**Background**
Owners who are out all day want to see, talk to and play with a cat or small dog, and reward it. We need a two-wheeled pet companion robot with a camera, laser pointer and treat dispenser, driven from a phone over the home's 2.4 GHz network. The brand sells online. Each robot travels alone in a parcel, and most returns in this trade come from breakage, pet hair and dirty food parts.

**Goals**
- Carry 12 dry treats of up to 12 mm a side, about 20 g in all, and give one per command.
- Keep the treats in place when a pet knocks the robot over.
- Let the owner take out what holds the treats and wash it, without tools.
- Open for filling with one finger, at under 6 N.
- Show a view at least 80° wide, by day and in the dark.
- Drive at 0.2 m/s or more, and cross rug edges and door sills 10 mm high in both directions.
- Run 10 hours in mixed use, and charge within 6 hours.

**Constraints**
- 30,000 a year.
- At most 230 × 230 × 165 mm and 1.35 kg.
- Withstand 100 N from a pet leaning on its top, and being lifted by its open treat door.
- Keep pet hair from jamming the wheels.
- Indoor use on hard floors and carpet.
- Charge from a USB-C adapter, 5 V and 2 A. The plug's grip needs 13 × 7 mm.
- Laser under 1 mW. Food-grade materials wherever treats touch.
- Retail price about 120 USD, so at most 35 USD for parts and assembly.
- The maker is a general consumer-goods factory with machining, sheet metal, plastics, rubber, board assembly and packing. Its suppliers also offer castings, sintered parts, extrusions, motors and standard hardware.

## Design

## What the pet and the parcel ask

Two loads size the structure. The first is 100 N on the top, which I take as falling wholly on one wheel or wholly on the tail. The second is the robot's own weight, 1.2 kg or 12 N, hanging from the open lid. I check the lid with that force at its far edge.

I estimate the centre of mass at 27 mm behind the axle and 61 mm high, to be confirmed by weighing.

## Four choices that fix the layout

| Choice | Taken | Why the others lose |
|---|---|---|
| Third support | Ball castor 93 mm behind the axle | A skid carries 11.5 × 27/93 = 3.3 N. At friction 0.5 it drags with 1.7 N, or 0.04 N m a wheel. A balancing robot drives all the time and falls when switched off. |
| Metering | Ring of pockets, 93 mm across | A straight row of 13 cells at 13.2 mm is 172 mm long, nearly twice as much. A hopper with a screw does not count pieces. |
| Lid | Hidden hinge, magnets | A loose lid gets lost. A surface hinge needs a straight pin above a curved edge, where it catches knocks. |
| Wheel support | Ball bearing in the tyre's plane | On the motor shaft alone, 100 N acts 17.5 mm from the gearbox: 1,750 / 6.28 = 280 MPa in a 4 mm shaft, before any shock. |

The heavy parts lie low. The battery is on the floor, the drive board on a frame above it, then come the stepper, the pocket ring and the lid. The camera looks out through a smoked window in front. The body is 203 mm long, 206 mm wide over the wheel caps and 147 mm high.

## Wheels that carry a leaning pet

Two 20 mm brushed gearmotors lie end to end on the axle, with 32 mm between their terminals for wiring. They have no encoders: the owner steers by the picture, and the cost aim does not allow for what the task does not need.

Each motor is screwed by its face to a housing that also lines the fender. A 6802 bearing (15 × 24 × 5) sits in the housing's stub, in the tyre's middle plane. The housing's feet are clamped between the shells at y = 82, half a millimetre from that plane, so the load hardly tilts the housing. A cup on the hub overlaps the stub with a gap of about 1.1 mm, against hair.

A stalled motor gives 0.29 N m. In a moulded D bore with 9 mm of engaged flat, the edge pressure would be 3 × 290 / (9 × 1.32²) = 55 MPa, about the yield of PC-ABS. A sintered steel insert therefore takes the flat and passes the torque on through a 9 mm hexagon.

| Axis | Needed | Available |
|---|---|---|
| Wheel, speeding up at 2 m/s² on carpet | (2.3 + 0.6 N) × 0.049 / 2 = 0.07 N m | 0.1 running |
| Wheel, 10 mm sill forwards | 6.2 N × 0.0297 / 2 = 0.09 N m | 0.29 peak |
| Treat rotor | 0.2 N × 0.4 × 0.036 = 0.003 N m | 0.034 |

At the sill the edge lies √(49² − 39²) = 29.7 mm ahead of the axle, so the wheels carry 11.5 × 66 / 122.7 = 6.2 N. The tyre needs a grip of 29.7/39 = 0.76, which is why it has cross grooves. Ramps before and behind the castor lift the tail over the edge.

Backwards is harder. Motor reaction lifts the tail at 11.5 × 0.027 = 0.31 N m, so the controller holds each wheel to 0.15. That climbs about 7 mm. For 10, the axle must move forward until the centre of mass lies clearly more than 29.7 mm behind it, so that the limit can rise; fenders and chute then need new room.

## One treat at a time

The rotor has fourteen pockets. One stands empty over the drop hole, which leaves thirteen. The count is even because the shaft's two flats accept the rotor either way round. Pockets are 19 mm long and 14.2 mm high, and take a 12 mm cube.

A liner under the lid roofs them 1.2 mm above the rotor, so treats should stay put in a fall. Rotor and tray lift out by hand. A geared stepper turns the rotor, and an optical sensor counts flags under its hub. The treat slides down a straight chute at 37°, which a brush can reach from both ends.

## A lid you can lift it by

A gooseneck arm passes through the well's wall to two pins under the forehead. Opened to 100°, it rests past centre on the top of its slot. With 12 N at the lid's edge, the arm's weakest section, at two screw holes, sees 6 × 1,236 / (13 × 3.9²) = 38 MPa. A jerk can double that to 76, and acetal yields at about 60. The arm is therefore nylon with 30% glass, which breaks at about 110 once it has taken up moisture from the air. The notch at the holes' edges about doubles the stress: the still weight's 76 holds, the jerk's 152 does not. The pad must therefore grow from 4 to 5 mm, which brings the jerk to about 95. Two pairs of hidden magnets hold the lid shut with an estimated 3.7 N at the finger lip.

## Materials and moulds at 30,000 a year

This volume pays for moulds, and moulded bosses save nuts and spacers. One housing shape, turned round, serves both wheels, which saves a mould.

Spilt treats can lie in the well round the filling opening, where PC-ABS would miss the need for food-grade materials. Upper shell, lid, hinge keeper and magnet caps are therefore food-grade ABS. It yields at about 45 MPa where PC-ABS reaches 55, so the tests on the top and the open lid must show that this is enough.

| Pieces | Material | Process and what it asks |
|---|---|---|
| Lower shell, wheel caps | PC-ABS | Injection moulded; 2.5 mm walls, draft |
| Upper shell, lid, hinge keeper, magnet caps | ABS, food grade | Injection moulded; 2.5 mm walls on shell and lid, draft |
| Housings, hubs, frame, camera bracket, speaker clamp | PC-ABS | Injection moulded; thin ribs, slides only for housings and bracket |
| Window, light guide | PC | Injection moulded; polished |
| Treat box, tray, liner, chute and cover | PP, food grade | Injection moulded; chute in two halves, welded |
| Rotor | Acetal, food grade | Injection moulded |
| Hinge arm | Nylon with 30% glass, food grade | Injection moulded |
| Tyres | TPE | Injection moulded; stretched over keys |
| Hub inserts | Steel | Pressed and sintered; all steps along one axis |
| Lens hood, microphone boot | Silicone | Press moulded |
| Battery pad, speaker gasket | Foam | Die cut |
| Four circuit boards | FR4 | Etched, placed, reflowed |

Bought parts are the motors, bearings, castor, stepper, battery, camera, laser under 1 mW, speaker, microphone, antenna, pocket sensor, switch, magnets, loom clips, connectors and 66 screws.

## Power and leads

Two 18650 cells give 3.7 V × 4.4 Ah = 16.3 Wh. The mean load is budgeted at 1.6 W, which gives 10.2 hours. The charger takes 1 A. The slide switch works a transistor that cuts every load.

Fourteen wires climb to the upper shell in one taped loom. It has 150 mm between its two clips, so the top can lie open beside the base. No wire crosses a moving joint.

## Building and opening it

The castor is screwed into the base from below. The rest of the base is filled from above: speaker, port board, wheel drives, battery, frame, drive board. The top takes window and lid from outside, and hinge, camera module, dispenser and chute from its open underside. The loom and then the battery are plugged in, and six screws from below close the shells. Wheels go on last. The castor comes off from outside with two screws for cleaning.

## Check against the brief

| Target | Verdict |
|---|---|
| 230 × 230 × 165 mm | Met as modelled: 203 × 206 × 147. To be checked again with the new axle and tail |
| 1.35 kg | To be weighed: 1.17 kg as modelled, 1.26 with a second castor of 90 g, and the broader tail comes on top |
| 12 treats, one per command | Capacity met: 13 pockets. Jamming to be tested; the stepper pushes with only about 1 N |
| Treats stay in when knocked over | To be tested |
| Washable without tools | Met: tray and rotor lift out |
| Opens under 6 N | To be tested; about 4 N expected |
| 80° view, day and dark | Width met: 90° lens. Night picture to be tested |
| 0.2 m/s | Met: about 0.27 on the level |
| 10 mm sill | Forwards to be tested for grip; backwards missed, about 7 mm |
| 10 hours | To be tested; the budget has almost no margin, and the drop sensors will draw on it. Above 16.3 / 10 − 1.6 = 0.03 W they need a larger battery |
| Charge within 6 hours | To be tested; about 5 expected |
| 100 N on top | Strength to be tested, standing missed. It tips the robot when it acts outside the triangle of wheels and ball by 3 mm in front, 5 mm at the sides or 8 mm behind, as on the forehead or at the lid's rear edge, 21 mm behind the ball. The axle must come under the forehead, and two castors set wide below that edge must replace the one, in a broader tail with its shell screws moved |
| Lifted by the open door | Arm holds the still weight, with 76 MPa at the holes' edges, of about 110. A jerk that doubles it is missed, at 152, until the pad is 5 mm thick; a jerk, the screws and the keeper to be tested |
| Hair | To be tested |
| Travels alone in a parcel | Packing isn't in the model yet; to be worked out, then dropped with the robot inside |
| Phone over 2.4 GHz, talking | Antenna, speaker and microphone are in; range and sound to be tested |
| Hard floors and carpet | Carpet to be tested: the castor's cup clears the floor by only 4.2 mm |
| USB-C plug | Met: recess 29 × 9.5 mm; the grip of 13 × 7 ends 1.5 mm from its side |
| Laser | Met by the module chosen |
| Food-grade materials | Met by the grades chosen: PP and acetal from pocket to outlet, ABS and nylon round the filling opening, which spilt treats can touch |
| 35 USD | Not costed: parts and assembly must be priced before release, with the added sensors and castor. Motors without encoders, the shared housing mould and sintered inserts serve it |

There are no drop sensors, so a careless driver can send it down the stairs, onto a child or pet below. Infrared sensors must stop the wheels at an edge, at whatever angle they meet it; dark carpet may mislead them and has to be tried. A full battery gives 4.2 V instead of 3.7 and drives it at about 0.27 × 4.2 / 3.7 = 0.31 m/s. Braking at 2 m/s² then takes 0.31² / (2 × 2) = 0.024 m, and each hundredth of a second before the brake acts adds 3 mm. So they must look down 24 mm beyond wheels and castor, both ways, and further by what that delay adds. Their places, windows and leads have to be worked out with the new axle and tail.

Some weak spots stay open. The torque and speed limits that keep the tail down exist only in firmware, still to be tried. The bearing seats stay as moulded, so the press fit varies from 0.01 to 0.15 mm. Whether the bearing stays fast at the one end and turns freely at the other must be tried before release; if not, the seats need a closer tolerance.

The model that follows still lacks drop sensors, the thicker hinge pad, the axle's new place, the second castor, the broader tail and the packing. All of them hold up its release.

design.py (build123d, millimetres) builds the pieces and their assembly, and ends with product, the parts list, where each made piece names the folder of its shop programs. Its other words: bodies: what moves as one, the first standing still; joins: how the copies of a body hold; joints: a tree, each at 0 in the pose drawn; holds_by: the pair that keeps a setting, or hand, or load; stops: copies that meet at the end of a range; rolls: how it runs on the floor; cables: drawn only; order: each copy with the way it comes from, and how far; show: about six seconds of the product at work; slack: loose by nature, but captive; along: threaded on before the wire is fixed; carries: the load of its use; yearly: how many are made in a year; spec: the ratings, loads, sizes and flows of such a product; drives: what moves each axis; tools: tool points with their payload; tolerances: datums, sizes and fits that matter, by piece. Part 1 of 3:

FILE: design.py
"""Two-wheeled pet companion robot with camera, laser pointer and treat dispenser. X forward, Y to its left, Z up, from the floor under the axle."""

import functools
import math
from bisect import bisect
from itertools import accumulate

from build123d import *


# Mouldings and their screws
WALL, INNER_WALL, RIB = 2.5, 2, 1.4  # shells, inner mouldings, ribs
DRAFT, RIB_DRAFT, PIN_DRAFT = 1, 0.75, 0.6
LARGE, SMALL = 2.9, 2.2  # thread-forming screws
PILOT = {LARGE: 2.3, SMALL: 1.7}
PASSAGE = {LARGE: 3.2, SMALL: 2.5}
BOSS = {LARGE: 6, SMALL: 4.6}
HEAD = {LARGE: (5.5, 2.4), SMALL: (4.2, 1.8), 2: (4, 1.6), 2.5: (5, 2.1)}

# Skin: an egg-shaped dome that blends into two flared fenders
AXLE_Z, SEAM_Z, CROWN_Z = 49, 56, 147
NOSE_X, TAIL_X, BODY_W = 72, -131, 169
EGG = 0.08  # how much fuller the tail is than the nose
CROWN_BACK = (4, 11)  # the dome leans back, with the square and the fourth power of its height
FULLNESS = (0.04, 0.73, 0.23)  # how it closes with height, its square and its fourth power
FENDER_Y, FENDER_R, FENDER_FLARE, FENDER_EDGE = 92, 67.5, 8, 4.5
BLEND_REAR, BLEND_TOP, BLEND_FRONT = 15, 25, 12
ARCH_R = 51.5
LIP_OUT, LIP_H, LIP_PLAY = 1.4, 2, 0.2  # the lower shell's locating lip

# Lid, its well and the finger recess
LID_X, LID_L, LID_W, LID_EGG, LID_GAP = -54.5, 119, 133, -0.3, 0.35
SEAT_APEX = Vector(-50, 0, 65)  # the lid's seat is a cone from here
DECK_Z, WELL_TOP, WELL_IN, WELL_DRAFT = 111, 137, 2, 2
FINGER_X, FINGER_D, FINGER_Z = -122, 24, 106
NAIL_X, NAIL_W = LID_X - LID_L / 2 - 0.2, 10  # a lip under the lid's rear edge, for the finger
MAGNETS, MAGNET_D, MAGNET_H, MAGNET_SKIN, MAGNET_BOSS = [(-79, -48), (-79, 48)], 6, 3, 1.2, 8.8
TONGUE_D, TONGUE_H = 7.5, 0.6  # locates a magnet's cap for welding
LINER_R, LINER_T, LINER_GAP = 48, 1.8, 1.2  # the lid's liner roofs the pockets, so that treats stay in them when it is knocked over
LINER_CUP_R, LINER_TOP, LINER_SCREW_R = 22, 128.5, 16

# Hidden gooseneck hinge
PIVOT_X, PIVOT_Z, PIVOT_D, LID_SWING = 16, 128.5, 4, 100
NECK_R, NECK_W, NECK_PLAY = 17, 18, 0.4
PAD_Z, PAD_X, LID_SCREWS = 130.5, -27, [(-11, -5), (-11, 5), (-23, 0)]
CHEEK_Y, CHEEK_T, CHEEK_X, CHEEK_Z = 9.8, 2.4, 20, 123.5
KEEPER_T, KEEPER_SCREWS = 3.8, [(PIVOT_X, -16.5), (PIVOT_X, 16.5)]
TROUGH_T, TROUGH_PLAY = 1.6, 0.55  # the keeper's trough round the gooseneck

# Window
WINDOW_L, WINDOW_W, WINDOW_LEAN, WINDOW_GAP = 93.5, 59.5, 37, 0.15
WINDOW_UP, WINDOW_OUT = 52.5, 86  # its middle and the plane behind it, along and across its lean
WINDOW_T, GLUE, LEDGE, LEDGE_TOP = 1.4, 0.1, 3, 9
REBATE_APEX = Vector(27, 0, 30)  # its rebate is a cone from here
VOICE_Y, VOICE_D = 20, 3
BEAM_D = 5.5  # the laser's opening
VOICE_Z, BOOT_D, BOOT_H = 16, 8.4, 4.2  # the microphone's seat behind the voice opening

# Lower shell
BAND_Z, BAND_EDGE = 47.5, 3.8
FLOOR_Z, BELLY_Z, BELLY_IN, BELLY_EDGE = 17, 51, 4, 10
BELLY_TUCK = (30, 19, 33)  # how far the floor lies inside the seam at the tail, nose and sides
INSIDE_Z = FLOOR_Z + WALL
WELL_Y = 68  # back wall of the wheel wells
FENDER_SCREWS = [(x, y) for x in (-57.7, 57.7) for y in (-82, 82)]
TAIL_SCREWS, TOWER_Z, SINK_D = [(-112, -30), (-112, 30)], 84, 6.2
FLOOR_RIBS_Z, LONG_RIBS = 30, [(24, 31), (-110, 49.5)]  # ribs of the floor, each from where it starts
CROSS_RIBS = [(-84, 27), (-65, 36), (-44, 36), (-24, 30), (24, 17), (39, 17)]
OUTLET_W, OUTLET_Z = 30, (20.2, 46.5)  # treat outlet in the chin

# Wheels
TYRE_Y, TYRE_W, RIM_R, TREADS, TREAD_W, TREAD_DEEP = 76, 13, 42.5, 84, 1.2, 0.8
CAP_Y, CAP_TOP, CAP_R, CAP_DOME, CAP_EDGE = 90, 103, 47.4, 132, 3
CAP_GROOVES, GROOVE_W, GROOVE_DEEP = (32.5, 40.6, 44.5), 0.6, 0.3
RIM_T, FLANGE_R, FLANGE_T, DISC_Y, DISC_T, SPOKES = 2.6, 46.5, 1.4, 83, 3, 12
CATCHES, CATCH, CATCH_W, CATCH_T, CATCH_Y = 4, 0.4, 9, 1.05, 93  # the cap's snap
CATCH_SLOPE, PRY_W, PRY_H = 40, 8, 1.2  # its faces let go when a blade is twisted in the rim's notch
TYRE_STRETCH, TYRE_KEYS, KEY_W, KEY_H = 0.4, 12, 2, 1.5
SKIRT_R, SKIRT_T, BEAD = RIM_R - RIM_T - 0.2, 1.5, 0.55

# Wheel drives: 20 mm gearmotor, screwed to its housing by its face, and ball bearing 6802 in the tyre's middle plane
BEARING_BORE, BEARING_D, BEARING_W = 15, 24, 5
BEARING_Y = TYRE_Y + (TYRE_W - BEARING_W) / 2
BEARING_PRESS, SPIGOT_PLAY, BEARING_FLOAT = 0.08, 0.02, 0.5  # the outer ring is fast; the hub's spigot slides in the inner one, and its shoulder stands clear
STUB_R, SHOULDER_R, TONGUE_X, TONGUE_Z, BLISTER_Y = 14, 11, 15, 33.5, 52
MOTOR_Y, MOTOR_D, GEARBOX_L, CAN_L, CAN_FLATS = 65, 20, 21, 25, 15.4
MOTOR_PILOT, MOTOR_SCREWS, MOTOR_THREAD = 7, [(-7.5, 0), (7.5, 0)], 4.5  # two M2.5, 15 apart
SHAFT_D, SHAFT_FLAT, SHAFT_L, SHAFT_PLAY = 4, 3.5, 18, 0.03
HUB_TOP, SPIGOT_Y = 88.5, 77
INSERT_Y, INSERT_GRIP, INSERT_AF, INSERT_FLANGE, INSERT_HOLE = 74, (86, 88), 9, (13, 1.5), 2.2
CLAMP_X, CLAMP_Y, CLAMP_PILOT_Z, SADDLE_Y, SADDLE_T = 18, (38, 60), 41, 33.5, 3.5
TUNNEL_X, TUNNEL_Z, FOOT_W = 10.4, 59.9, 9

# Rear ball castor, speaker, battery and inner frame
BALL_X, BALL_D = -93, 19
CASTOR_D, CASTOR_H, CASTOR_MOUTH_Z, CASTOR_CONE_Z, CASTOR_PLAY = 30, 25, 4.2, 8.6, 0.4
CASTOR_EAR, CASTOR_EAR_D, CASTOR_EAR_T, CASTOR_BOSS_Z = 20, 10, 1.5, 35.5
KEEL_L, SKEG_L, KEEL_T, STEP_H = 46, 24.5, 2, 15  # ramps ahead of the ball and behind it lift the tail over a step either way
SPEAKER_X, SPEAKER_D, SPEAKER_RIM, SPEAKER_EAR, SPEAKER_POST = -4, 36, 1.2, 24.5, 26
GASKET_D, GASKET_BORE, GASKET_T, GASKET_SQUEEZE = 36, 30, 2, 0.65
SPEAKER_Z = INSIDE_Z + GASKET_T - GASKET_SQUEEZE
GRILLE_D, GRILLE_PITCH = 3, 4.5
BATTERY_X, BATTERY, BAY_PLAY, BAY_Z = -53, (38, 70, 20), 0.4, 32
BATTERY_PAD, BATTERY_PAD_SQUEEZE = (26, 50, 3), 1
FRAME_Z = INSIDE_Z + BATTERY[2] + BATTERY_PAD[2] - BATTERY_PAD_SQUEEZE
FRAME_X, FRAME, FRAME_POST = -57, (67, 74), 7
FRAME_SCREWS = [(BATTERY_X + x, y) for x in (-25, 25) for y in (-22, 22)]

# Two P-clips, one above the other, hold the loom that climbs to the upper shell
CLIP_D, CLIP_W, CLIP_T, CLIP_REACH = 5, 10, 1.2, 10.5
CLIP_LUG, CLIP_Z, LOOM_X, LOOM_Y, LOOM_PITCH = 240, 60, -91, 22, 1

# Port in the tail
PANEL_X, PANEL_T, PORT_RECESS = -114, 1, (29, 9.5)
PORT_Z, USB_Y, LAMP_Y, SWITCH_Y, SWITCH_TRAVEL = 37, -6.5, 0.3, 7.5, 2
USB_SHELL = (9, 3.2)  # USB-C receptacle, mouth 8.3 x 2.6

# Dispenser, heights from the treat box's underside
BOX_X, BOX_Z, BOX_R = -50, 92, 48.5
BOX_H = DECK_Z - WALL - BOX_Z
BOX_LUGS, BOX_LUG_R = (50, 145, 215, 310), 54.5
POCKETS, POCKET_R, ROTOR_GAP, ROTOR_H, VANE = 14, (26, 45), 0.5, 14.2, 1.2  # an even count, as the shaft's two flats take the rotor either way round
TRAY_T, TRAY_PLAY, TRAY_H = 1.3, 0.3, 18.6
ROTOR_Z = INNER_WALL + TRAY_T + ROTOR_GAP
FLAG_R, FLAG_Z, CRUMB_R, CRUMB_Z = 14, 5, 22.8, 11.5
GRIP_W, GRIP_H = 22, 15
MOUNT_H, STEPPER_BOSS = 4.5, 9  # posts of the stepper and the pocket sensor; the stepper's pilot
STEPPER_CAN, STEPPER_H, STEPPER_OFFSET, STEPPER_EARS, STEPPER_EAR_T = 28, 19, 8, 35, 0.8
STEPPER_SHAFT, STEPPER_FLATS, STEPPER_SHAFT_L, STEPPER_FLATS_L = 5, 3, 10, 6
SENSOR, SENSOR_EARS, SENSOR_EAR_T = (13, 6), 18, 2
CHUTE_W, CHUTE_T, CHUTE_SLOPE, COVER_SLOPE = 24, 1.8, 37, 40  # one straight slide, open to a brush from both ends
CHUTE_START, CHUTE_END, COVER_START, COVER_Z = (24, -7.5), 112, 53, -44.5
CHUTE_SCREWS, CHUTE_EAR_T, CHUTE_POST = [(49, -24), (49, 24)], 3, 8.5

# Front module, from the camera's axis on the bracket's back: x to the left, y up, z forward
BRACKET_X, CAMERA_Z = 36, 97
BRACKET_OUTLINE = [(6, -28.5), (14, -17), (35, -17), (44.5, -8), (44.5, -1), (34, 8), (13, 12)]
EAR_X, EAR_W, EAR_Y, EAR_T, EAR_HOLES = 40.5, 8, -1, 2.5, (-7, -21)
CAMERA_POST, CAMERA_SCREWS, HOLDER, LENS_D, LENS_Z = 4, [(-13, 0), (13, 0)], 17, 14, 17
LASER_D, LASER_L, LASER_TILT, LASER_AT, LASER_SLOT = 6, 14, 12, (0, -21.4, 8), 2.6
HOOD_Z, HOOD_T, HOOD_SQUEEZE = 9, 1.2, 0.4
HOOD_MOUTH, HOOD_MOUTH_Z = (31, 16.5), 30  # clears a field of 90 x 50 degrees
EYE_AT, EYE_D = (-19.2, 0.25), 4  # the light sensor, and the bore of its sleeve on the hood
GUIDE_Y, GUIDE_D, GUIDE_TOP, GUIDE_PEGS = -12.3, 3, 28, 6

# Circuit boards, each from its middle on its underside
BOARD_T, BOARD_CORNER = 1.6, 3
DRIVE_BOARD, DRIVE_HOLES = (62, 72), [(x, y) for x in (-27, 27) for y in (-32, 32)]
PORT_BOARD, PORT_HOLES = (28, 38), [(0, -15.5), (0, 15.5)]
MAIN_BOARD, MAIN_HOLES, MAIN_POST, MAIN_UP = (70, 36), [(x, y) for x in (-31, 31) for y in (-14, 3.5)], 11, 1
MAIN_NOTCH = (14, 4)
LIGHT_BOARD, LIGHT_HOLES, LIGHT_POST, LIGHT_DOWN = (46, 24), [(-19.5, -8.5), (19.5, -8.5)], 4, 4
LIGHT_NOTCH, LIGHT_LEAD, LIGHT_PITCH = 15.4, (20.5, 3), 1.27
ANTENNA, ANTENNA_AT = (30, 7, 0.3), (-49, 56)

# Sockets: series, pins, place and turn on the board
SERIES = {"PH": (2, 6, 5, 6.6, 1.75), "GH": (1.25, 4.5, 4.2, 4.2, 0.4)}  # JST: pitch, end length, depth, height, the body's middle
DRIVE_SOCKETS = {
    "Right motor": ("PH", 2, 24, -20, 270), "Left motor": ("PH", 2, 24, 20, 270), "Speaker": ("GH", 2, 26, 0, 270),
    "Harness": ("GH", 6, 16, -31, 180), "Sensor": ("GH", 3, 5, -31, 180), "Battery": ("PH", 5, -15, 29, 0),
    "Port": ("PH", 4, -24, 14, 90), "Stepper": ("GH", 5, -14, -31, 180),
}
PORT_SOCKETS = {"Port lead": ("PH", 4, 0.5, 0, 270)}
MAIN_SOCKETS = {
    "Main": ("GH", 6, 21, -13.5, 180), "Lights": ("GH", 7, -21, -13.5, 180),
    "Laser": ("GH", 2, 30.5, -5.5, 270), "Microphone": ("GH", 2, -30.5, -5.5, 90),
}
FLEX_AT, COAX_AT, COAX_H = (0, 8.5), (-28, 12.5), 2.5
USB_AT, LAMP_AT, SWITCH_AT = (-11.8, USB_Y), (-11.8, LAMP_Y), (-11.6, SWITCH_Y)
USB_LEGS, SWITCH_PINS, SWITCH_LEGS = [(x, y) for x in (-4.32, 4.32) for y in (-0.8, 3)], (-2, 0, 2), (-4.1, 4.1)


def sin(angle):
    return math.sin(math.radians(angle))


def cos(angle):
    return math.cos(math.radians(angle))


def tan(angle):
    return math.tan(math.radians(angle))


def polar(r, angle):
    return r * cos(angle), r * sin(angle)


# Places of the groups
WINDOW_PLANE = Plane((WINDOW_OUT * cos(WINDOW_LEAN) - WINDOW_UP * sin(WINDOW_LEAN), 0, WINDOW_OUT * sin(WINDOW_LEAN) + WINDOW_UP * cos(WINDOW_LEAN)), (0, 1, 0), (cos(WINDOW_LEAN), 0, sin(WINDOW_LEAN)))
FRONT = Location(Plane((BRACKET_X, 0, CAMERA_Z), (0, 1, 0), (1, 0, 0)))
DISPENSER = Pos(BOX_X, 0, BOX_Z)
LASER = Location(LASER_AT, (LASER_TILT, 0, 0))
PORT_X = PANEL_X + PANEL_T + 0.2 + PORT_BOARD[0] / 2
BRACKET_SCREWS = [(BRACKET_X + z, side * EAR_X) for z in EAR_HOLES for side in (-1, 1)]
CLAMP_SCREWS = [(x, side * y) for side in (-1, 1) for y in CLAMP_Y for x in (-CLAMP_X, CLAMP_X)]
CASTOR_SCREWS = [(BALL_X, side * CASTOR_EAR) for side in (-1, 1)]
LINER_SCREWS = [(BOX_X + x, y) for x, y in (polar(LINER_SCREW_R, angle) for angle in (60, 180, 300))]
CLIP_SCREW = polar(BOX_LUG_R, CLIP_LUG)
CLIP_X, CLIP_Y = BOX_X + CLIP_SCREW[0], CLIP_SCREW[1]
BOX_SCREWS = [polar(BOX_LUG_R, angle) for angle in BOX_LUGS]
STEPPER_SCREWS = [(-STEPPER_OFFSET, side * STEPPER_EARS / 2) for side in (-1, 1)]
SENSOR_SCREWS = [(FLAG_R, side * SENSOR_EARS / 2) for side in (-1, 1)]
BOARDS = {
    "Drive board": (Pos(FRAME_X, 0, FRAME_Z + FRAME_POST), DRIVE_SOCKETS),
    "Port board": (Pos(PORT_X, 0, PORT_Z), PORT_SOCKETS),
    "Main board": (FRONT * Location((0, MAIN_UP, -MAIN_POST), (0, 180, 0)), MAIN_SOCKETS),
    "Light board": (FRONT * Pos(0, -LIGHT_DOWN, INNER_WALL + LIGHT_POST), {}),
}
UP, DOWN, AHEAD, ASTERN, LEFT, RIGHT = (0, 0, 1), (0, 0, -1), (1, 0, 0), (-1, 0, 0), (0, 1, 0), (0, -1, 0)
LOW = (Align.CENTER, Align.CENTER, Align.MIN)
HIGH = (Align.CENTER, Align.CENTER, Align.MAX)


# Features of mouldings


def block(x0, x1, y0, y1, z0, z1):
    return Solid.make_box(abs(x1 - x0), abs(y1 - y0), abs(z1 - z0), Plane((min(x0, x1), min(y0, y1), min(z0, z1))))


def posts(places, root, tip, d, draft=RIB_DRAFT):
    """Round bosses, d across at the tip and thicker toward the root."""
    return [Solid.make_cone(d / 2 + abs(tip - root) * tan(draft), d / 2, abs(tip - root), Plane((x, y, root), (1, 0, 0), (0, 0, tip - root))) for x, y in places]


def holes(places, mouth, end, d, lead=0.3):
    """Cored holes with a lead-in at the mouth."""
    way = math.copysign(1, end - mouth)
    outline = [(0, mouth), (d / 2 + lead, mouth), (d / 2, mouth + way * lead), (d / 2, end), (0, end)] if lead else [(0, mouth), (d / 2, mouth), (d / 2, end), (0, end)]
    hole = Solid.revolve(Face(Wire.make_polygon([(r, 0, z) for r, z in outline])), 360, Axis.Z)
    return [hole.moved(Pos(x, y)) for x, y in places]


def pilots(places, mouth, end, screw):
    """Deep holes for thread-forming screws, from drafted pins."""
    r, way, depth = 0.4 * screw, math.copysign(1, end - mouth), min(abs(end - mouth), 7 * screw)
    hole = turned([(0, mouth), (r + 0.3, mouth), (r, mouth + way * 0.3), (r - depth * tan(PIN_DRAFT), mouth + way * depth), (0, mouth + way * depth)])
    return [hole.moved(Pos(x, y)) for x, y in places]


def rib(x0, x1, y0, y1, root, tip, draft=RIB_DRAFT):
    """A rib or pad of these sizes at its tip, thicker toward the root."""
    length, width, high, way = abs(x1 - x0), abs(y1 - y0), abs(tip - root), math.copysign(1, tip - root)
    grown = high * tan(draft)
    corner = (min(x0, x1) - grown, (y0 + y1) / 2 + way * (width / 2 + grown), root)
    return Solid.make_wedge(length + 2 * grown, high, width + 2 * grown, grown, grown, length + grown, width + grown, Plane(corner, (1, 0, 0), (0, -way, 0)))


def turned(outline):
    """A solid of revolution about Z from (radius, height) corners."""
    return Solid.revolve(Face(Wire.make_polygon([(r, 0, z) for r, z in outline])), 360, Axis.Z)


def on_axle(shape):
    """Lays what was drawn about Z onto the axle, its heights running to the left."""
    return shape.moved(Location((0, 0, AXLE_Z), (-90, 0, 0)))


def both_sides(*shapes):
    return [*shapes, *(shape.rotate(Axis.Z, 180) for shape in shapes)]


def egg(x0, x1, width, fuller, count=32):
    """Plan points of an egg from x0 to x1, whose back is fuller than its front."""
    turns = [360 * k / count for k in range(count)]
    return [((x0 + x1) / 2 + (x1 - x0) / 2 * cos(t), width / 2 * sin(t) / math.sqrt(1 + fuller * cos(t))) for t in turns]


def ring(points):
    """A smooth closed outline through points that mirror about XZ, in a left and a right half."""
    half, points = len(points) // 2, [Vector(p) for p in points + points[:1]]
    ahead, astern = ((points[k + 1] - points[k - 1 - (k == 0)]) / 2 for k in (0, half))
    return Wire([Edge.make_spline(points[k:k + half + 1], ways, parameters=list(range(half + 1)), scale=False) for k, ways in ((0, [ahead, astern]), (half, [astern, ahead]))])


# The skin


def dome_size(x, y, z):
    """1 on the dome, less inside it."""
    w = (z - SEAM_Z) / (CROWN_Z - SEAM_Z)
    u = (2 * (x + CROWN_BACK[0] * w**2 + CROWN_BACK[1] * w**4) - NOSE_X - TAIL_X) / (NOSE_X - TAIL_X)
    return math.sqrt(max(u * u + (2 * y / BODY_W) ** 2 * (1 + EGG * u) + FULLNESS[0] * w + FULLNESS[1] * w**2 + FULLNESS[2] * w**4, 0))


def skin_gap(x, y, z, step=0.001):
    """How far a point lies outside the dome, the fender cones and the blend between them."""
    size, r = dome_size(x, y, z), max(math.hypot(x, z - AXLE_Z), 1)
    dome = (size - 1) * step / max(math.hypot(dome_size(x + step, y, z) - size, dome_size(x, y + step, z) - size, dome_size(x, y, z + step) - size), 1e-9)
    fender = r - FENDER_R + (FENDER_Y - abs(y)) * tan(FENDER_FLARE)
    blend = BLEND_TOP + (BLEND_FRONT - BLEND_REAR) / 2 * x / r + ((BLEND_FRONT + BLEND_REAR) / 2 - BLEND_TOP) * (x / r) ** 2
    return min(dome, fender) - blend / 6 * max(1 - abs(dome - fender) / blend, 0) ** 3


def on_skin(start, way, depth=0):
    """Where a line from inside comes within depth of the skin."""
    near, far = 0, 150
    for _ in range(28):
        middle = (near + far) / 2
        near, far = (middle, far) if skin_gap(*(s + w * middle for s, w in zip(start, way))) < -depth else (near, middle)
    return Vector(start) + Vector(way) * near


def skin_section(angle, depth, count=24):
    """The outline in a plane through the axle, from fender to fender, its points closest at the fenders' outer ends."""
    point = lambda t: on_skin((0, 0, AXLE_Z), (cos(angle) * math.cos(t), math.sin(t), sin(angle) * math.cos(t)), depth)
    step = math.atan2(FENDER_Y + 5, FENDER_R - depth) / 40
    fine = [point(k * step) for k in range(41)]
    run = [0, *accumulate((b - a).length for a, b in zip(fine, fine[1:]))]
    spots = [(bisect(run, s := run[-1] * (1.59 * k / count - 0.6 * (k / count) ** 2)) - 1, s) for k in range(count + 1)]
    left = [point(step * (i + (s - run[i]) / (run[i + 1] - run[i]))) for i, s in spots]
    points = [Vector(p.X, -p.Y, p.Z) for p in left[:0:-1]] + left
    corners = [points[-1], *(Vector(cos(angle), p.Y, AXLE_Z + sin(angle)) for p in (points[-1], points[0])), points[0]]
    return Wire([Edge.make_spline(points, parameters=list(range(len(points)))), *(Edge.make_line(a, b) for a, b in zip(corners, corners[1:]))])


@functools.cache
def skin(depth):
    """All that lies above the seam and deeper than depth under the skin."""
    face, high = FENDER_Y - depth, CROWN_Z - SEAM_Z + 5
    with BuildPart() as body:
        with BuildSketch(Plane.YZ):
            with Locations((0, SEAM_Z)):
                Trapezoid(2 * face, high, 90 - DRAFT, align=(Align.CENTER, Align.MIN))
        extrude(amount=150, both=True)
        add(Solid.make_loft([skin_section(angle, depth) for angle in range(0, 181, 6)]), mode=Mode.INTERSECT)
        fillet([e for e in body.edges() if abs(e.center().Y) > face - 2 and e.center().Z > SEAM_Z + 5], FENDER_EDGE - depth)
    return body.part.solid()


def seam_outline(inset, z):
    """The outline of the seam, drawn in by inset, at a height."""
    edges = []
    for edge in skin(0).faces().sort_by(Axis.Z)[0].outer_wire().order_edges():
        count = max(round(edge.length / 4), 4) if edge.geom_type != GeomType.LINE else 1
        points = []
        for k in range(count + 1):
            point, across = edge.position_at(k / count), edge.tangent_at(k / count).cross(Vector(0, 0, 1))
            inward = across * -math.copysign(1, across.dot(point))
            points.append(point + inward * inset + Vector(0, 0, z - SEAM_Z))
        edges.append(points)
    for points, following in zip(edges, edges[1:] + edges[:1]):
        points[-1] = following[0]
    return Wire([Edge.make_spline(points, parameters=list(range(len(points)))) if len(points) > 2 else Edge.make_line(*points) for points in edges])


def lip(inset, high):
    """The plug of the seam's lip"""
    return Solid.make_loft([seam_outline(inset, SEAM_Z), seam_outline(inset + high * tan(2 * DRAFT), SEAM_Z + high)], ruled=True)


def lid_plan(inset):
    return egg(LID_X - LID_L / 2 + inset, LID_X + LID_L / 2 - inset, LID_W - 2 * inset, LID_EGG)


@functools.cache
def lid_seat(inset):
    """The cone through the lid's seam."""
    seam = [on_skin((x, y, SEAM_Z), (0, 0, 1)) - SEAT_APEX for x, y in lid_plan(inset)]
    return Solid.make_loft([ring([SEAT_APEX + p * ((z - SEAT_APEX.Z) / p.Z) for p in seam]) for z in (DECK_Z + 0.2, CROWN_Z + 3)], ruled=True)


def lid_well(wall):
    """The well under the lid, grown by a wall."""
    return Solid.make_loft([ring([(*p, z) for p in lid_plan(WELL_IN - wall + (WELL_TOP - z) * tan(WELL_DRAFT))]) for z in (DECK_Z - wall, CROWN_Z + 5)], ruled=True)


def finger_recess(wall):
    return posts([(FINGER_X, 0)], FINGER_Z + 16, FINGER_Z - wall, FINGER_D + 2 * wall, 3)[0]


@functools.cache
def window_seat(side, top, count=32):
    """The cone through the window's ellipse, less a margin at the sides and foot and another at the top."""
    normal, turns = WINDOW_PLANE.z_dir, [360 * k / count for k in range(count)]
    ellipse = [WINDOW_PLANE.from_local_coords(((WINDOW_W / 2 - side) * sin(t), (side - top) / 2 + (WINDOW_L - side - top) / 2 * cos(t), -10)) for t in turns]
    seam = [on_skin(tuple(p), tuple(normal)) - REBATE_APEX for p in ellipse]
    behind = (WINDOW_PLANE.origin - REBATE_APEX).dot(normal)
    return Solid.make_loft([ring([REBATE_APEX + p * ((behind + out) / p.dot(normal)) for p in seam]) for out in (-6, 24)], ruled=True)


def neck_slot():
    """The gooseneck's way through the well's wall; its top stops the open lid."""
    wall = LID_X + LID_L / 2 - WELL_IN - (WELL_TOP - PIVOT_Z) * tan(WELL_DRAFT) - (NECK_W / 2) ** 2 * LID_L * (1 + LID_EGG) / LID_W**2
    top = PIVOT_Z + PIVOT_D / 2 / cos(LID_SWING - 90) + (PIVOT_X - wall) * tan(LID_SWING - 90)
    return rib(BOX_X + BOX_R - 4, wall + WALL + 1.5, -NECK_W / 2 - NECK_PLAY / 2, NECK_W / 2 + NECK_PLAY / 2, DECK_Z - WALL - 1, top)


def under_skin(x, y, depth):
    return on_skin((x, y, SEAM_Z), (0, 0, 1), depth).Z


@functools.cache
def belly(depth):
    """The bowl under the band, less depth"""
    high, sections = BELLY_Z - FLOOR_Z, []
    for k in range(7):
        f = k / 6 * (high - depth) / high
        tail, nose, side = (BELLY_IN + (tuck - BELLY_IN) * (0.45 * f + 0.55 * f * f) + depth * math.hypot(1, (tuck - BELLY_IN) * (0.45 + 1.1 * f) / high) for tuck in BELLY_TUCK)
        sections.append(ring([(*p, BELLY_Z - f * high) for p in egg(TAIL_X + tail, NOSE_X - nose, BODY_W - 2 * side, EGG)]))
    with BuildPart() as bowl:
        add(Solid.make_loft(sections))
        fillet(bowl.faces().sort_by(Axis.Z)[0].edges(), BELLY_EDGE - depth)
    return bowl.part.solid()


@functools.cache
def hull(depth):
    """The rounded band under the seam and the belly, less depth; a room reaches up past the lip."""
    top, foot = SEAM_Z + (LIP_H + 0.5) * (depth > 0), BAND_Z + depth
    round_in = lambda t: depth + (BAND_EDGE - depth * 0.95) * (1 - cos(t)) / (1 - cos(80)) * 0.95 + 0.2 * sin(t)
    return Solid.make_loft([seam_outline(round_in(t), top - (top - foot) * sin(t) / sin(80)) for t in range(0, 81, 20)]).fuse(belly(depth))


def wheel_well(wall):
    """The left wheel's well under the seam, grown by a wall"""
    half = math.sqrt(ARCH_R**2 - (SEAM_Z - AXLE_Z) ** 2) + wall
    lean = (SEAM_Z - FLOOR_Z) * tan(DRAFT)
    rim = lambda x, y, z: Wire.make_polygon([(-x, y, z), (x, y, z), (x, CAP_TOP, z), (-x, CAP_TOP, z)])
    return Solid.make_loft([rim(half + lean, WELL_Y - wall - lean, FLOOR_Z), rim(half, WELL_Y - wall, SEAM_Z + (LIP_H + 0.1) * (wall == 0))], ruled=True)


def housing_slot():
    """The left housing's tongue sits in it, through the well's back wall"""
    tongue = rib(-TONGUE_X - 0.2, TONGUE_X + 0.2, MOTOR_Y - 0.4, WELL_Y + 1, SEAM_Z + 1, TONGUE_Z - 0.3)
    return tongue.fuse(rib(1 - TONGUE_X, TONGUE_X - 1, BLISTER_Y, MOTOR_Y, SEAM_Z + 1, TONGUE_Z - 0.3))


def housing_blister():
    """It carries the belly out to the well's back wall round the left housing's slot"""
    return rib(-TONGUE_X - WALL, TONGUE_X + WALL, BLISTER_Y, WELL_Y + 1, BAND_Z + 1, TONGUE_Z - 0.3 - WALL)


def cradle(y0, y1, across):
    """A slot for the left motor: round at the bottom, this wide at the axle, opening upward"""
    top = across / 2 + 12 * tan(DRAFT)
    foot = across / 2 - 12 * tan(DRAFT)
    sides = Solid.extrude(Face(Wire.make_polygon([(-foot, y0, AXLE_Z - 12), (foot, y0, AXLE_Z - 12), (top, y0, AXLE_Z + 12), (-top, y0, AXLE_Z + 12)])), (0, y1 - y0, 0))
    bed = on_axle(Solid.make_cylinder(across / 2 - 0.02, y1 - y0, Plane.XY.offset(y0)))
    return sides.cut(block(-15, 15, y0 - 1, y1 + 1, AXLE_Z - 13, AXLE_Z - 0.8).cut(bed))


def port_plane(x):
    return Plane((x, 0, PORT_Z + BOARD_T + USB_SHELL[1] / 2), (0, -1, 0), (-1, 0, 0))


# Made pieces: the outside


def make_upper_shell():
    deck = DECK_Z - WALL
    box_posts = [(BOX_X + x, y) for x, y in BOX_SCREWS]
    fixings = [(FENDER_SCREWS, SEAM_Z + SADDLE_T, LARGE), (TAIL_SCREWS, TOWER_Z, LARGE), (BRACKET_SCREWS, CAMERA_Z + EAR_Y, LARGE), (KEEPER_SCREWS, CHEEK_Z, SMALL)]
    with BuildPart() as room:
        add(skin(WALL))
        add(lip(LIP_OUT - LIP_PLAY, LIP_H + LIP_PLAY))
        add([lid_well(WALL), finger_recess(WALL)], mode=Mode.SUBTRACT)
        add([post for places, z, screw in fixings for post in posts(places, z + 30, z, BOSS[screw])], mode=Mode.SUBTRACT)
        add(posts(box_posts, deck + 1, BOX_Z + INNER_WALL, BOSS[LARGE]) + posts(MAGNETS, deck + 1, DECK_Z - MAGNET_SKIN - MAGNET_H - 0.5, MAGNET_BOSS), mode=Mode.SUBTRACT)
        add([rib(x, x * 1.2, y - RIB / 2, y + RIB / 2, SEAM_Z + 25, SEAM_Z + SADDLE_T + 1) for x, y in FENDER_SCREWS], mode=Mode.SUBTRACT)
        add([rib(x, x - 15, y - RIB / 2, y + RIB / 2, TOWER_Z + 25, TOWER_Z + 1) for x, y in TAIL_SCREWS], mode=Mode.SUBTRACT)
        add([rib(LID_X + LID_L / 2 - 2, CHEEK_X, side * CHEEK_Y, side * (CHEEK_Y + CHEEK_T), WELL_TOP + 2, CHEEK_Z) for side in (-1, 1)], mode=Mode.SUBTRACT)
    with BuildPart() as shell:
        add(skin(0))
        add(lid_well(0).fuse(lid_seat(0), finger_recess(0)), mode=Mode.SUBTRACT)
        add(window_seat(0, 0).cut(skin(WINDOW_T + GLUE)), mode=Mode.SUBTRACT)
        add(room.part, mode=Mode.SUBTRACT)
        add(window_seat(LEDGE, LEDGE_TOP).cut(skin(WALL + 1)), mode=Mode.SUBTRACT)
        add(both_sides(on_axle(Solid.make_cylinder(ARCH_R, 10, Plane.XY.offset(FENDER_Y - 6)))), mode=Mode.SUBTRACT)
        add([*holes([(BOX_X, 0)], DECK_Z, deck - 0.1, 2 * BOX_R + 0.4, 0.8), neck_slot()], mode=Mode.SUBTRACT)
        with BuildSketch(Plane.XZ):  # slots for the hinge's pins
            with Locations((PIVOT_X, PIVOT_Z)):
                Circle(PIVOT_D / 2)
                Trapezoid(PIVOT_D + 0.3, 8, 90 - math.degrees(math.atan(0.15 / 8)), align=(Align.CENTER, Align.MAX))
        extrude(amount=CHEEK_Y + CHEEK_T + 1, both=True, mode=Mode.SUBTRACT)
        add([hole for places, z, screw in fixings for x, y in places for hole in pilots([(x, y)], z, under_skin(x, y, WALL + 0.4), screw)], mode=Mode.SUBTRACT)
        add(pilots(box_posts, BOX_Z + INNER_WALL, deck + 0.5, LARGE) + holes(MAGNETS, DECK_Z - MAGNET_SKIN - MAGNET_H - 0.5, DECK_Z - MAGNET_SKIN, MAGNET_D + 0.1), mode=Mode.SUBTRACT)
    return shell.part


def castor_base(grown):
    """The outline of the castor's two-eared base, about its middle."""
    r, ear = CASTOR_D / 2 + grown, CASTOR_EAR_D / 2 + grown
    lean = math.degrees(math.asin((r - ear) / CASTOR_EAR))
    (x0, y0), (x1, y1) = polar(r, lean), polar(ear, lean)
    with BuildSketch() as base:
        with BuildLine():
            for side in (-1, 1):
                ThreePointArc((side * x0, -y0), (side * r, 0), (side * x0, y0))
                ThreePointArc((-x1, side * (CASTOR_EAR + y1)), (0, side * (CASTOR_EAR + ear)), (x1, side * (CASTOR_EAR + y1)))
                for end in (-1, 1):
                    Line((side * x0, end * y0), (side * x1, end * (CASTOR_EAR + y1)))
        make_face()
    return base.sketch.face()


def castor_pod(wall, start, end):
    """The castor's pocket grown by a wall, from one height to another, toward which it narrows"""
    grown = CASTOR_PLAY + wall
    return Solid.make_loft([castor_base(out).moved(Pos(BALL_X, 0, z)).outer_wire() for out, z in ((grown + abs(end - start) * tan(RIB_DRAFT), start), (grown, end))], ruled=True)


def keel(reach, rise, root):
    """A ramp that carries the castor's cone on, forward or backward, up to a height"""
    near = math.copysign(CASTOR_D / 2, reach)
    ramp = Plane((BALL_X + near, 0, CASTOR_CONE_Z), (0, 1, 0), (math.copysign(1, reach) * (CASTOR_CONE_Z - rise), 0, abs(reach - near)))
    return rib(BALL_X + near, BALL_X + reach, -KEEL_T / 2, KEEL_T / 2, root, CASTOR_CONE_Z - 1).split(ramp)


def screw_towers(wall):
    """The counterbores of the six shell screws, grown by a wall"""
    return posts(FENDER_SCREWS, BAND_Z - 1, SEAM_Z - WALL + wall * WALL / INNER_WALL, SINK_D + 2.6 * wall) + posts(TAIL_SCREWS, FLOOR_Z, TOWER_Z - WALL + wall * WALL / INNER_WALL, SINK_D + 1.8 * wall)


def treat_outlet():
    """Through the chin"""
    with BuildPart() as outlet:
        with BuildSketch(Plane.YZ.offset(NOSE_X - 26)):
            with Locations((0, sum(OUTLET_Z) / 2)):
                RectangleRounded(OUTLET_W, OUTLET_Z[1] - OUTLET_Z[0], 1)
        extrude(amount=49, taper=-DRAFT)
    return outlet.part


def port_recess():
    """For the USB-C plug's grip and a finger on the power switch, with their openings and that of the charging lamp"""
    with BuildPart() as recess:
        with BuildSketch(port_plane(PANEL_X)):
            RectangleRounded(*PORT_RECESS, 2.5)
        extrude(amount=40, taper=-2 * DRAFT)
        with BuildSketch(port_plane(PANEL_X)):
            with Locations((-USB_Y, 0)):
                RectangleRounded(USB_SHELL[0] + 0.6, USB_SHELL[1] + 0.6, 0.5)
            with Locations((-SWITCH_Y, 0.6)):
                RectangleRounded(SWITCH_TRAVEL + 3, 2.5, 0.5)
            with Locations((-LAMP_Y, -0.7)):
                Circle(0.9)
        extrude(amount=-PANEL_T - 0.3)
    return recess.part


def make_lower_shell():
    bay_x, bay_y = BATTERY[0] / 2 + BAY_PLAY, BATTERY[1] / 2 + BAY_PLAY
    port_posts = [(PORT_X + x, y) for x, y in PORT_HOLES]
    fixings = [(CLAMP_SCREWS, SEAM_Z, LARGE), (FRAME_SCREWS, FRAME_Z, LARGE), ([(SPEAKER_X, -SPEAKER_EAR), (SPEAKER_X, SPEAKER_EAR)], SPEAKER_POST, SMALL)]
    with BuildPart() as bay:
        add(rib(BATTERY_X - bay_x - RIB - 0.2, BATTERY_X + bay_x + RIB + 0.2, -bay_y - RIB - 0.2, bay_y + RIB + 0.2, FLOOR_Z, BAY_Z))
        add(rib(BATTERY_X - bay_x, BATTERY_X + bay_x, -bay_y, bay_y, BAY_Z + 1, INSIDE_Z - 3), mode=Mode.SUBTRACT)
        add([rib(x, BATTERY_X + math.copysign(bay_x + 1, x - BATTERY_X), y - RIB / 2, y + RIB / 2, FLOOR_Z, BAY_Z - 1) for x, y in FRAME_SCREWS])
    with BuildPart() as cradles:  # ribs that tie the housing's four posts to each other and to the well's wall, and catch the motor in a fall
        add(rib(-CLAMP_X, CLAMP_X, CLAMP_Y[0] - RIB / 2, CLAMP_Y[0] + RIB / 2, FLOOR_Z, SEAM_Z - 1))
        add([rib(x - RIB / 2, x + RIB / 2, CLAMP_Y[0], WELL_Y - 1.5, FLOOR_Z, SEAM_Z - 0.5) for x in (-CLAMP_X, CLAMP_X)])
        add(cradle(CLAMP_Y[0] - 3, CLAMP_Y[0] + 3, MOTOR_D + 0.4), mode=Mode.SUBTRACT)
    with BuildPart() as grid:
        add([rib(x - RIB / 2, x + RIB / 2, y, WELL_Y, FLOOR_Z, FLOOR_RIBS_Z) for x, y in CROSS_RIBS])
        add([rib(x, NOSE_X, y - RIB / 2, y + RIB / 2, FLOOR_Z, FLOOR_RIBS_Z) for x, y in LONG_RIBS])
        mirror(about=Plane.XZ)
    with BuildPart() as room:
        add(hull(WALL))
        add(both_sides(wheel_well(WALL)), mode=Mode.SUBTRACT)
        add(rib(TAIL_X, PANEL_X + PANEL_T - 0.1, -PORT_RECESS[0] / 2 - INNER_WALL, PORT_RECESS[0] / 2 + INNER_WALL, FLOOR_Z, port_plane(0).origin.Z + PORT_RECESS[1] / 2 + INNER_WALL), mode=Mode.SUBTRACT)
        add([bay.part, grid.part, *both_sides(cradles.part)], mode=Mode.SUBTRACT)
        add([post for places, z, screw in fixings for post in posts(places, FLOOR_Z, z, BOSS[screw])] + screw_towers(INNER_WALL), mode=Mode.SUBTRACT)
        add(castor_pod(INNER_WALL, FLOOR_Z, CASTOR_H + WALL), mode=Mode.SUBTRACT)
        add(posts(CASTOR_SCREWS, CASTOR_H, CASTOR_BOSS_Z, BOSS[LARGE]) + posts(port_posts, CASTOR_H + 0.5, PORT_Z, BOSS[SMALL]), mode=Mode.SUBTRACT)
    with BuildPart() as shell:
        add(hull(0))
        add([lip(LIP_OUT, LIP_H), castor_pod(INNER_WALL, CASTOR_H + WALL + 4, FLOOR_Z - 0.5)])
        add([keel(KEEL_L, FLOOR_Z + 0.5, FLOOR_Z + 1), keel(-SKEG_L, STEP_H, PORT_Z - 1.5), *both_sides(housing_blister())])
        add(room.part, mode=Mode.SUBTRACT)
        add(both_sides(wheel_well(0)), mode=Mode.SUBTRACT)
        add(posts(TAIL_SCREWS, SEAM_Z + LIP_H, TOWER_Z, SINK_D + 1.8 * INNER_WALL))
        add([*both_sides(housing_slot()), castor_pod(0, 0, CASTOR_H)], mode=Mode.SUBTRACT)
        add(screw_towers(0) + holes(FENDER_SCREWS, SEAM_Z, BAND_Z, PASSAGE[LARGE]) + holes(TAIL_SCREWS, TOWER_Z, TOWER_Z - 4, PASSAGE[LARGE]), mode=Mode.SUBTRACT)
        add([hole for places, z, screw in fixings for x, y in places for hole in pilots([(x, y)], z, CLAMP_PILOT_Z if abs(y) > BLISTER_Y else INSIDE_Z + 0.5, screw)], mode=Mode.SUBTRACT)
        add(pilots(port_posts, PORT_Z, CASTOR_H + WALL + 0.5, SMALL) + pilots(CASTOR_SCREWS, CASTOR_H, CASTOR_BOSS_Z - 1.6, LARGE), mode=Mode.SUBTRACT)
        r = SPEAKER_D / 2 + 0.15  # the speaker's seat and grille
        add(turned([(r, INSIDE_Z - 1), (r + RIB, INSIDE_Z - 1), (r + RIB - 0.1, SPEAKER_Z + 2), (r + 0.3, SPEAKER_Z + 2), (r, SPEAKER_Z + 1.5)]).moved(Pos(SPEAKER_X, 0)))
        grille = [(SPEAKER_X + (i + j / 2) * GRILLE_PITCH, j * GRILLE_PITCH * sin(60)) for i in range(-3, 4) for j in range(-3, 4) if abs(i + j) < 4]
        add(holes(grille, FLOOR_Z - 1, INSIDE_Z + 0.5, GRILLE_D, 0), mode=Mode.SUBTRACT)
        add([treat_outlet(), port_recess()], mode=Mode.SUBTRACT)
    return shell.part


@functools.cache
def lid_blank():
    """The lid's edge and underside, before the skin closes it."""
    foot = DECK_Z + MAGNET_SKIN
    pad = PAD_Z + PIVOT_D
    with BuildPart() as blank:
        add(lid_seat(LID_GAP))
        add(skin(WALL), mode=Mode.SUBTRACT)
        add(rib(NAIL_X, NAIL_X + 3, -NAIL_W / 2, NAIL_W / 2, DECK_Z + 9, DECK_Z + 0.4, 0))
        add(posts(LID_SCREWS, CROWN_Z, pad, BOSS[SMALL]) + posts(LINER_SCREWS, CROWN_Z + 1, LINER_TOP, BOSS[SMALL]) + posts(MAGNETS, foot + 14, foot, MAGNET_BOSS))
        add([hole for places, z in ((LID_SCREWS, pad), (LINER_SCREWS, LINER_TOP)) for x, y in places for hole in pilots([(x, y)], z, under_skin(x, y, WALL - 0.2), SMALL)], mode=Mode.SUBTRACT)
        add(holes(MAGNETS, foot, foot + MAGNET_H, MAGNET_D + 0.1, 0) + holes(MAGNETS, foot, foot + TONGUE_H, TONGUE_D, 0), mode=Mode.SUBTRACT)
        add([post.cut(skin(0).cut(skin(WALL - 0.3))) & skin(1) for post in posts(MAGNETS, foot + 2, foot + 12, MAGNET_D - 1.6)], mode=Mode.SUBTRACT)
    return blank.part


def make_lid():
    with BuildPart() as lid:
        add(lid_blank())
        add(skin(0), mode=Mode.INTERSECT)
    return lid.part


def behind_window(shape):
    return shape.moved(Location(WINDOW_PLANE).inverse())


@functools.cache
def window_blank():
    """The window's edge and back, before the skin closes it."""
    beam = FRONT * LASER
    dot = WINDOW_PLANE.to_local_coords(on_skin(tuple(beam.position), tuple(beam.z_axis.direction), WINDOW_T / 2))
    with BuildPart() as blank:
        add(behind_window(window_seat(WINDOW_GAP, WINDOW_GAP).cut(skin(WINDOW_T))))
        add(posts([(0, VOICE_Y)], VOICE_Z + 6, VOICE_Z - BOOT_H, BOOT_D + 2.2))  # the microphone's pocket
        add(holes([(0, VOICE_Y)], VOICE_Z - BOOT_H, VOICE_Z, BOOT_D - 0.2), mode=Mode.SUBTRACT)
        add(holes([(0, VOICE_Y)], VOICE_Z - 1, VOICE_Z + 12, VOICE_D, 0), mode=Mode.SUBTRACT)
        add(holes([(0, dot.Y)], 0, 30, BEAM_D, 0), mode=Mode.SUBTRACT)  # for the laser
    return blank.part


def make_window():
    """Smoked polycarbonate: black from outside, but the camera, night lamps and indicators work through it."""
    with BuildPart() as window:
        add(window_blank())
        add(behind_window(skin(0)), mode=Mode.INTERSECT)
    return window.part


def pry_notch():
    """In the back of the cap's rim, over one of the hub's hooks"""
    return rib(-PRY_W / 2, PRY_W / 2, CAP_R - WALL - 1, CAP_R + 2, CAP_Y - 1, CAP_Y + PRY_H, 3)


def make_wheel_cap():
    """Like the tyre and the hub it is drawn about Z, with heights from the robot's middle."""
    centre, seat = CAP_TOP - CAP_DOME, DISC_Y + DISC_T
    height = lambda r, depth=0: centre + math.sqrt((CAP_DOME - depth) ** 2 - r * r)

    def dome(depth):
        with BuildPart() as solid:
            with Locations((0, 0, CAP_Y)):
                Cone(CAP_R - depth + 0.1, CAP_R - depth - 0.2, CAP_TOP - CAP_Y + 2, align=LOW)
            with Locations((0, 0, centre)):
                Sphere(CAP_DOME - depth, mode=Mode.INTERSECT)
            fillet(solid.edges().filter_by(lambda e: e.is_closed and e.length > 1).sort_by(Axis.Z)[-1], CAP_EDGE - depth)
        return solid.part

    with BuildPart() as cap:
        add(dome(0))
        add([dome(WALL), pry_notch()], mode=Mode.SUBTRACT)
        inside, root = SKIRT_R - SKIRT_T, height(SKIRT_R, 1)  # skirt with a snap bead
        add(turned([(SKIRT_R - 0.4, seat), (SKIRT_R, seat + 0.5), (SKIRT_R + 0.13, root), (inside, root), (inside, CATCH_Y - 0.1 + BEAD * tan(CATCH_SLOPE)), (inside - BEAD, CATCH_Y - 0.1),
                    (inside - BEAD, CATCH_Y - 0.5), (inside + 0.05, CATCH_Y - 1.8), (inside + 0.15, seat)]))
        for r in CAP_GROOVES:
            add(turned([(r, height(r) - GROOVE_DEEP), (r + GROOVE_W, height(r + GROOVE_W) + GROOVE_DEEP), (r - GROOVE_W, height(r - GROOVE_W) + GROOVE_DEEP)]), mode=Mode.SUBTRACT)
    return cap.part

def make_tyre():
    with BuildPart() as tyre:
        with BuildSketch(Plane.XY.offset(TYRE_Y)):
            Circle(AXLE_Z)
            Circle(RIM_R - TYRE_STRETCH, mode=Mode.SUBTRACT)  # stretched onto the rim and its keys
            with PolarLocations(RIM_R, TYRE_KEYS, 180 / TYRE_KEYS):
                Rectangle(2 * KEY_H + 0.4, KEY_W, mode=Mode.SUBTRACT)
        extrude(amount=TYRE_W)
        chamfer(tyre.edges().filter_by(GeomType.CIRCLE).group_by(Edge.length)[-1], 0.4)
        with BuildSketch(Plane.XY.offset(TYRE_Y)):
            with PolarLocations(AXLE_Z, TREADS, 180 / TREADS):
                Rectangle(2 * TREAD_DEEP, TREAD_W)
        extrude(amount=TYRE_W, mode=Mode.SUBTRACT)
    return tyre.part


# Made pieces: the inside


def make_wheel_hub():
    """Its middle is a cup over the housing's stub, which keeps hair from the bearing. The shaft's end alone sets it along the axle, so that its screw pulls on neither gearbox nor bearing."""
    bore, seat, top, foot = RIM_R - RIM_T, DISC_Y + DISC_T, CAP_Y - 0.4, TYRE_Y - FLANGE_T
    spigot, shoulder, cup = (BEARING_BORE - SPIGOT_PLAY) / 2, BEARING_Y + BEARING_W + BEARING_FLOAT, STUB_R + 1.1  # bearing 6802
    with BuildPart() as hub:
        add(turned([(0, SPIGOT_Y), (spigot - 0.6, SPIGOT_Y), (spigot - 0.1, SPIGOT_Y + 0.6), (spigot, BEARING_Y + 2.1), (spigot, shoulder), (spigot + 1.1, shoulder), (spigot + 1.2, seat),
                    (cup, seat), (cup + 0.2, TYRE_Y), (cup + 0.2 + RIB, TYRE_Y), (cup + 0.4 + RIB, DISC_Y), (bore, DISC_Y), (bore + 0.15, foot),
                    (FLANGE_R, foot), (FLANGE_R, TYRE_Y), (RIM_R, TYRE_Y), (RIM_R - 0.16, top - 0.5), (RIM_R - 0.6, top), (bore + 0.4, top), (bore + 0.05, top - 0.5), (bore, seat),
                    (cup + WALL, seat), (cup + WALL - 0.2, HUB_TOP), (0, HUB_TOP)]))
        with PolarLocations(0, SPOKES, 180 / SPOKES):
            add(rib(cup + 0.8, bore + 1, -RIB / 2, RIB / 2, DISC_Y + 1, TYRE_Y + 0.2))
        ring_r = (cup + bore) / 2
        add(turned([(ring_r - RIB / 2, TYRE_Y + 2), (ring_r + RIB / 2, TYRE_Y + 2), (ring_r + 0.1 + RIB / 2, DISC_Y + 1), (ring_r - 0.1 - RIB / 2, DISC_Y + 1)]))
        with PolarLocations(0, TYRE_KEYS, 180 / TYRE_KEYS):
            add(rib(RIM_R - 0.6, RIM_R + KEY_H, -KEY_W / 2 + 0.1, KEY_W / 2 - 0.1, TYRE_Y - 0.5, TYRE_Y + TYRE_W - 1))
        with PolarLocations(0, CATCHES):  # catches for the cap, each over the window that moulds it
            add(hub_catch())
            add(hub_window(), mode=Mode.SUBTRACT)
        for height, tight in ((SPIGOT_Y, -0.1), (INSERT_GRIP[0], 0.06), (INSERT_GRIP[1], 0.06), (HUB_TOP, -0.1)):  # the insert is pressed into its waist, in the cup's end wall, clear of the bearing's seat
            with BuildSketch(Plane.XY.offset(height)):
                add(hexagon(INSERT_AF - tight))
        loft(ruled=True, mode=Mode.SUBTRACT)
        chamfer(hub.faces().filter_by(Plane.XY).filter_by_position(Axis.Z, HUB_TOP, HUB_TOP)[0].inner_wires()[0].edges(), 0.3)
    return hub.part


def hexagon(flats):
    with BuildSketch() as outline:
        RegularPolygon(flats / 2, 6, major_radius=False)
        fillet(outline.vertices(), 1)
    return outline.sketch.face()


def shaft_bore():
    """The insert's D bore for the motor's 4 mm shaft."""
    with BuildPart() as bore:
        with BuildSketch(Plane.XY.offset(INSERT_Y)):
            Circle((SHAFT_D + SHAFT_PLAY) / 2)
            with Locations((0, SHAFT_FLAT - (SHAFT_D - SHAFT_PLAY) / 2)):
                Rectangle(SHAFT_D + 1, SHAFT_D, align=(Align.CENTER, Align.MIN), mode=Mode.SUBTRACT)
        extrude(amount=MOTOR_Y + SHAFT_L - INSERT_Y)
    return bore.part


def make_hub_insert():
    """It takes the torque from the shaft's flat to the hub's hexagon, and the hub's screw clamps it on the shaft's end, steel on steel."""
    top, lead_in = HUB_TOP + INSERT_FLANGE[1], 0.4
    with BuildPart() as insert:
        with BuildSketch(Plane.XY.offset(INSERT_Y + lead_in)):
            add(hexagon(INSERT_AF))
        extrude(amount=HUB_TOP - INSERT_Y - lead_in)
        with BuildSketch(Plane.XY.offset(INSERT_Y + lead_in)):  # both lead-ins end in a flat, which spares the punch's edge
            add(hexagon(INSERT_AF - 0.4))
        extrude(amount=-lead_in, taper=45)
        with Locations((0, 0, HUB_TOP)):
            Cylinder(INSERT_FLANGE[0] / 2, INSERT_FLANGE[1], align=LOW)
        fillet(insert.faces().filter_by(Plane.XY).filter_by_position(Axis.Z, HUB_TOP, HUB_TOP)[0].inner_wires()[0].edges(), 0.25)
        with BuildSketch(Plane.XY.offset(INSERT_Y)):
            Circle(SHAFT_D / 2 + lead_in + 0.2)
        extrude(amount=lead_in, taper=45, mode=Mode.SUBTRACT)
        add([shaft_bore(), *holes([(0, 0)], top, INSERT_Y, INSERT_HOLE, 0)], mode=Mode.SUBTRACT)
    return insert.part


def sector(outline, angle):
    """Part of a solid of revolution about Z, centred on X."""
    return Solid.revolve(Face(Wire.make_polygon([(r, 0, z) for r, z in outline])), angle, Axis.Z).rotate(Axis.Z, -angle / 2)


def hub_catch():
    """A springy hook that stands on the disc and catches behind the cap's bead, before its window is cut."""
    face, foot, top = SKIRT_R - SKIRT_T - BEAD - 0.1, DISC_Y + 1, CATCH_Y + 1.7
    barb = face + 0.1 + CATCH
    hook = sector([(face - CATCH_T - 0.1, foot), (barb + 0.1, foot), (barb, CATCH_Y + 0.7), (face - 0.2, top), (face - CATCH_T + 0.1, top)], 30)
    return hook & rib(0, RIM_R, -CATCH_W / 2, CATCH_W / 2, foot, top, DRAFT)


def hub_window():
    """The room under a hook's barb, down through the disc."""
    face, foot = SKIRT_R - SKIRT_T - BEAD - 0.1, DISC_Y - 0.5
    room = sector([(face - 0.15, foot), (face + 1.7, foot), (face + 1.5, CATCH_Y - 0.15 + 1.5 * tan(CATCH_SLOPE)), (face, CATCH_Y - 0.15)], 30)
    return room & rib(0, RIM_R, -CATCH_W / 2 - 0.6, CATCH_W / 2 + 0.6, foot, CATCH_Y + 2, DRAFT)


def motor_tunnel():
    """The room round the left gearbox, up to the face that it is screwed to."""
    return on_axle(rib(-TUNNEL_X, TUNNEL_X, AXLE_Z - TUNNEL_Z, AXLE_Z - TONGUE_Z + 2, SADDLE_Y - 18, MOTOR_Y))


def make_wheel_housing():
    """The left one: it lines the fender and carries motor and bearing. Four screws hold its saddle, and its feet are clamped between the shells in the tyre's plane."""
    end, back, roof, cheek = FENDER_Y - WALL - 1.2, WELL_Y - WALL, TUNNEL_Z + WALL, TUNNEL_X + WALL
    seat, mouth = (BEARING_D - BEARING_PRESS) / 2, BEARING_Y + BEARING_W  # bearing 6802, pressed in against a shoulder
    feet = [(x, y) for x, y in FENDER_SCREWS if y > 0]
    with BuildPart() as housing:
        add(on_axle(turned([(0, back - 1), (ARCH_R + INNER_WALL, back - 1), (ARCH_R + INNER_WALL, end), (ARCH_R + 0.35, end), (ARCH_R, WELL_Y), (0, WELL_Y)])))
        split(bisect_by=Plane.XY.offset(SEAM_Z))
        split(bisect_by=Plane((0, back, SEAM_Z), (1, 0, 0), (0, 1, -tan(RIB_DRAFT))))
        add(rib(-TONGUE_X, TONGUE_X, MOTOR_Y - 0.1, WELL_Y + 1, SEAM_Z + 1, TONGUE_Z).split(Plane.XZ.offset(-WELL_Y)))
        add(on_axle(turned([(0, WELL_Y - 1), (STUB_R + 0.25, WELL_Y - 1), (STUB_R, mouth), (0, mouth)])))
        add([rib(-CLAMP_X - 4.5, CLAMP_X + 4.5, SADDLE_Y, back + 1, SEAM_Z, SEAM_Z + SADDLE_T), rib(-cheek, cheek, SADDLE_Y + 0.1, back + 1, SEAM_Z + 1, roof)])
        add(rib(-cheek, cheek, CLAMP_Y[0], back + 1, SEAM_Z + 1, TONGUE_Z + 1).split(Plane((0, CLAMP_Y[0] + 3, SEAM_Z), (1, 0, 0), (0, 4, 5))))
        for x in (RIB - cheek, cheek - RIB):  # gussets
            add(rib(x - RIB / 2, x + RIB / 2, SADDLE_Y + 1, back + 1, roof - 1, roof + 30).split(Plane((0, SADDLE_Y + 3, roof), (1, 0, 0), (0, 1, -1))))
        for x, y in feet:
            add(rib(math.copysign(ARCH_R + 0.6, x), x + math.copysign(3.6, x), y - FOOT_W / 2, y + FOOT_W / 2, SEAM_Z, SEAM_Z + SADDLE_T))
        add(on_axle(turned([(0, WELL_Y), (SHOULDER_R - 0.15, WELL_Y), (SHOULDER_R, BEARING_Y), (seat, BEARING_Y), (seat, mouth - 0.4), (seat + 0.4, mouth), (0, mouth)])), mode=Mode.SUBTRACT)
        add(motor_tunnel(), mode=Mode.SUBTRACT)
        add([on_axle(hole) for hole in holes([(0, 0)], MOTOR_Y, WELL_Y, MOTOR_PILOT + 0.1, 0) + holes(MOTOR_SCREWS, WELL_Y, MOTOR_Y, 2.8, 0)], mode=Mode.SUBTRACT)
        add(holes([(x, y) for x, y in CLAMP_SCREWS if y > 0] + feet, SEAM_Z + SADDLE_T, SEAM_Z, PASSAGE[LARGE]), mode=Mode.SUBTRACT)
    return housing.part


def make_battery_pad():
    with BuildPart() as pad:
        with BuildSketch():
            RectangleRounded(*BATTERY_PAD[:2], 1)
        extrude(amount=BATTERY_PAD[2])
    return pad.part


def make_speaker_gasket():
    with BuildPart() as gasket:
        with BuildSketch():
            Circle(GASKET_D / 2)
            Circle(GASKET_BORE / 2, mode=Mode.SUBTRACT)
        extrude(amount=GASKET_T)
    return gasket.part


def make_speaker_clamp():
    r, top = SPEAKER_D / 2 - 0.1, SPEAKER_POST - SPEAKER_Z
    with BuildPart() as clamp:
        with BuildSketch(Plane.XY.offset(top)):
            Circle(r + 1.5)
            SlotCenterToCenter(2 * SPEAKER_EAR, 7, rotation=90)
        extrude(amount=INNER_WALL)
        add(turned([(0, SPEAKER_RIM), (r - 0.4, SPEAKER_RIM), (r - 0.1, SPEAKER_RIM + 0.3), (r, top), (0, top)]))
        add(posts([(0, 0)], top + 3, 0, 2 * r - 3.8, DRAFT) + holes([(0, -SPEAKER_EAR), (0, SPEAKER_EAR)], top + INNER_WALL, top, PASSAGE[SMALL]), mode=Mode.SUBTRACT)
    return clamp.part
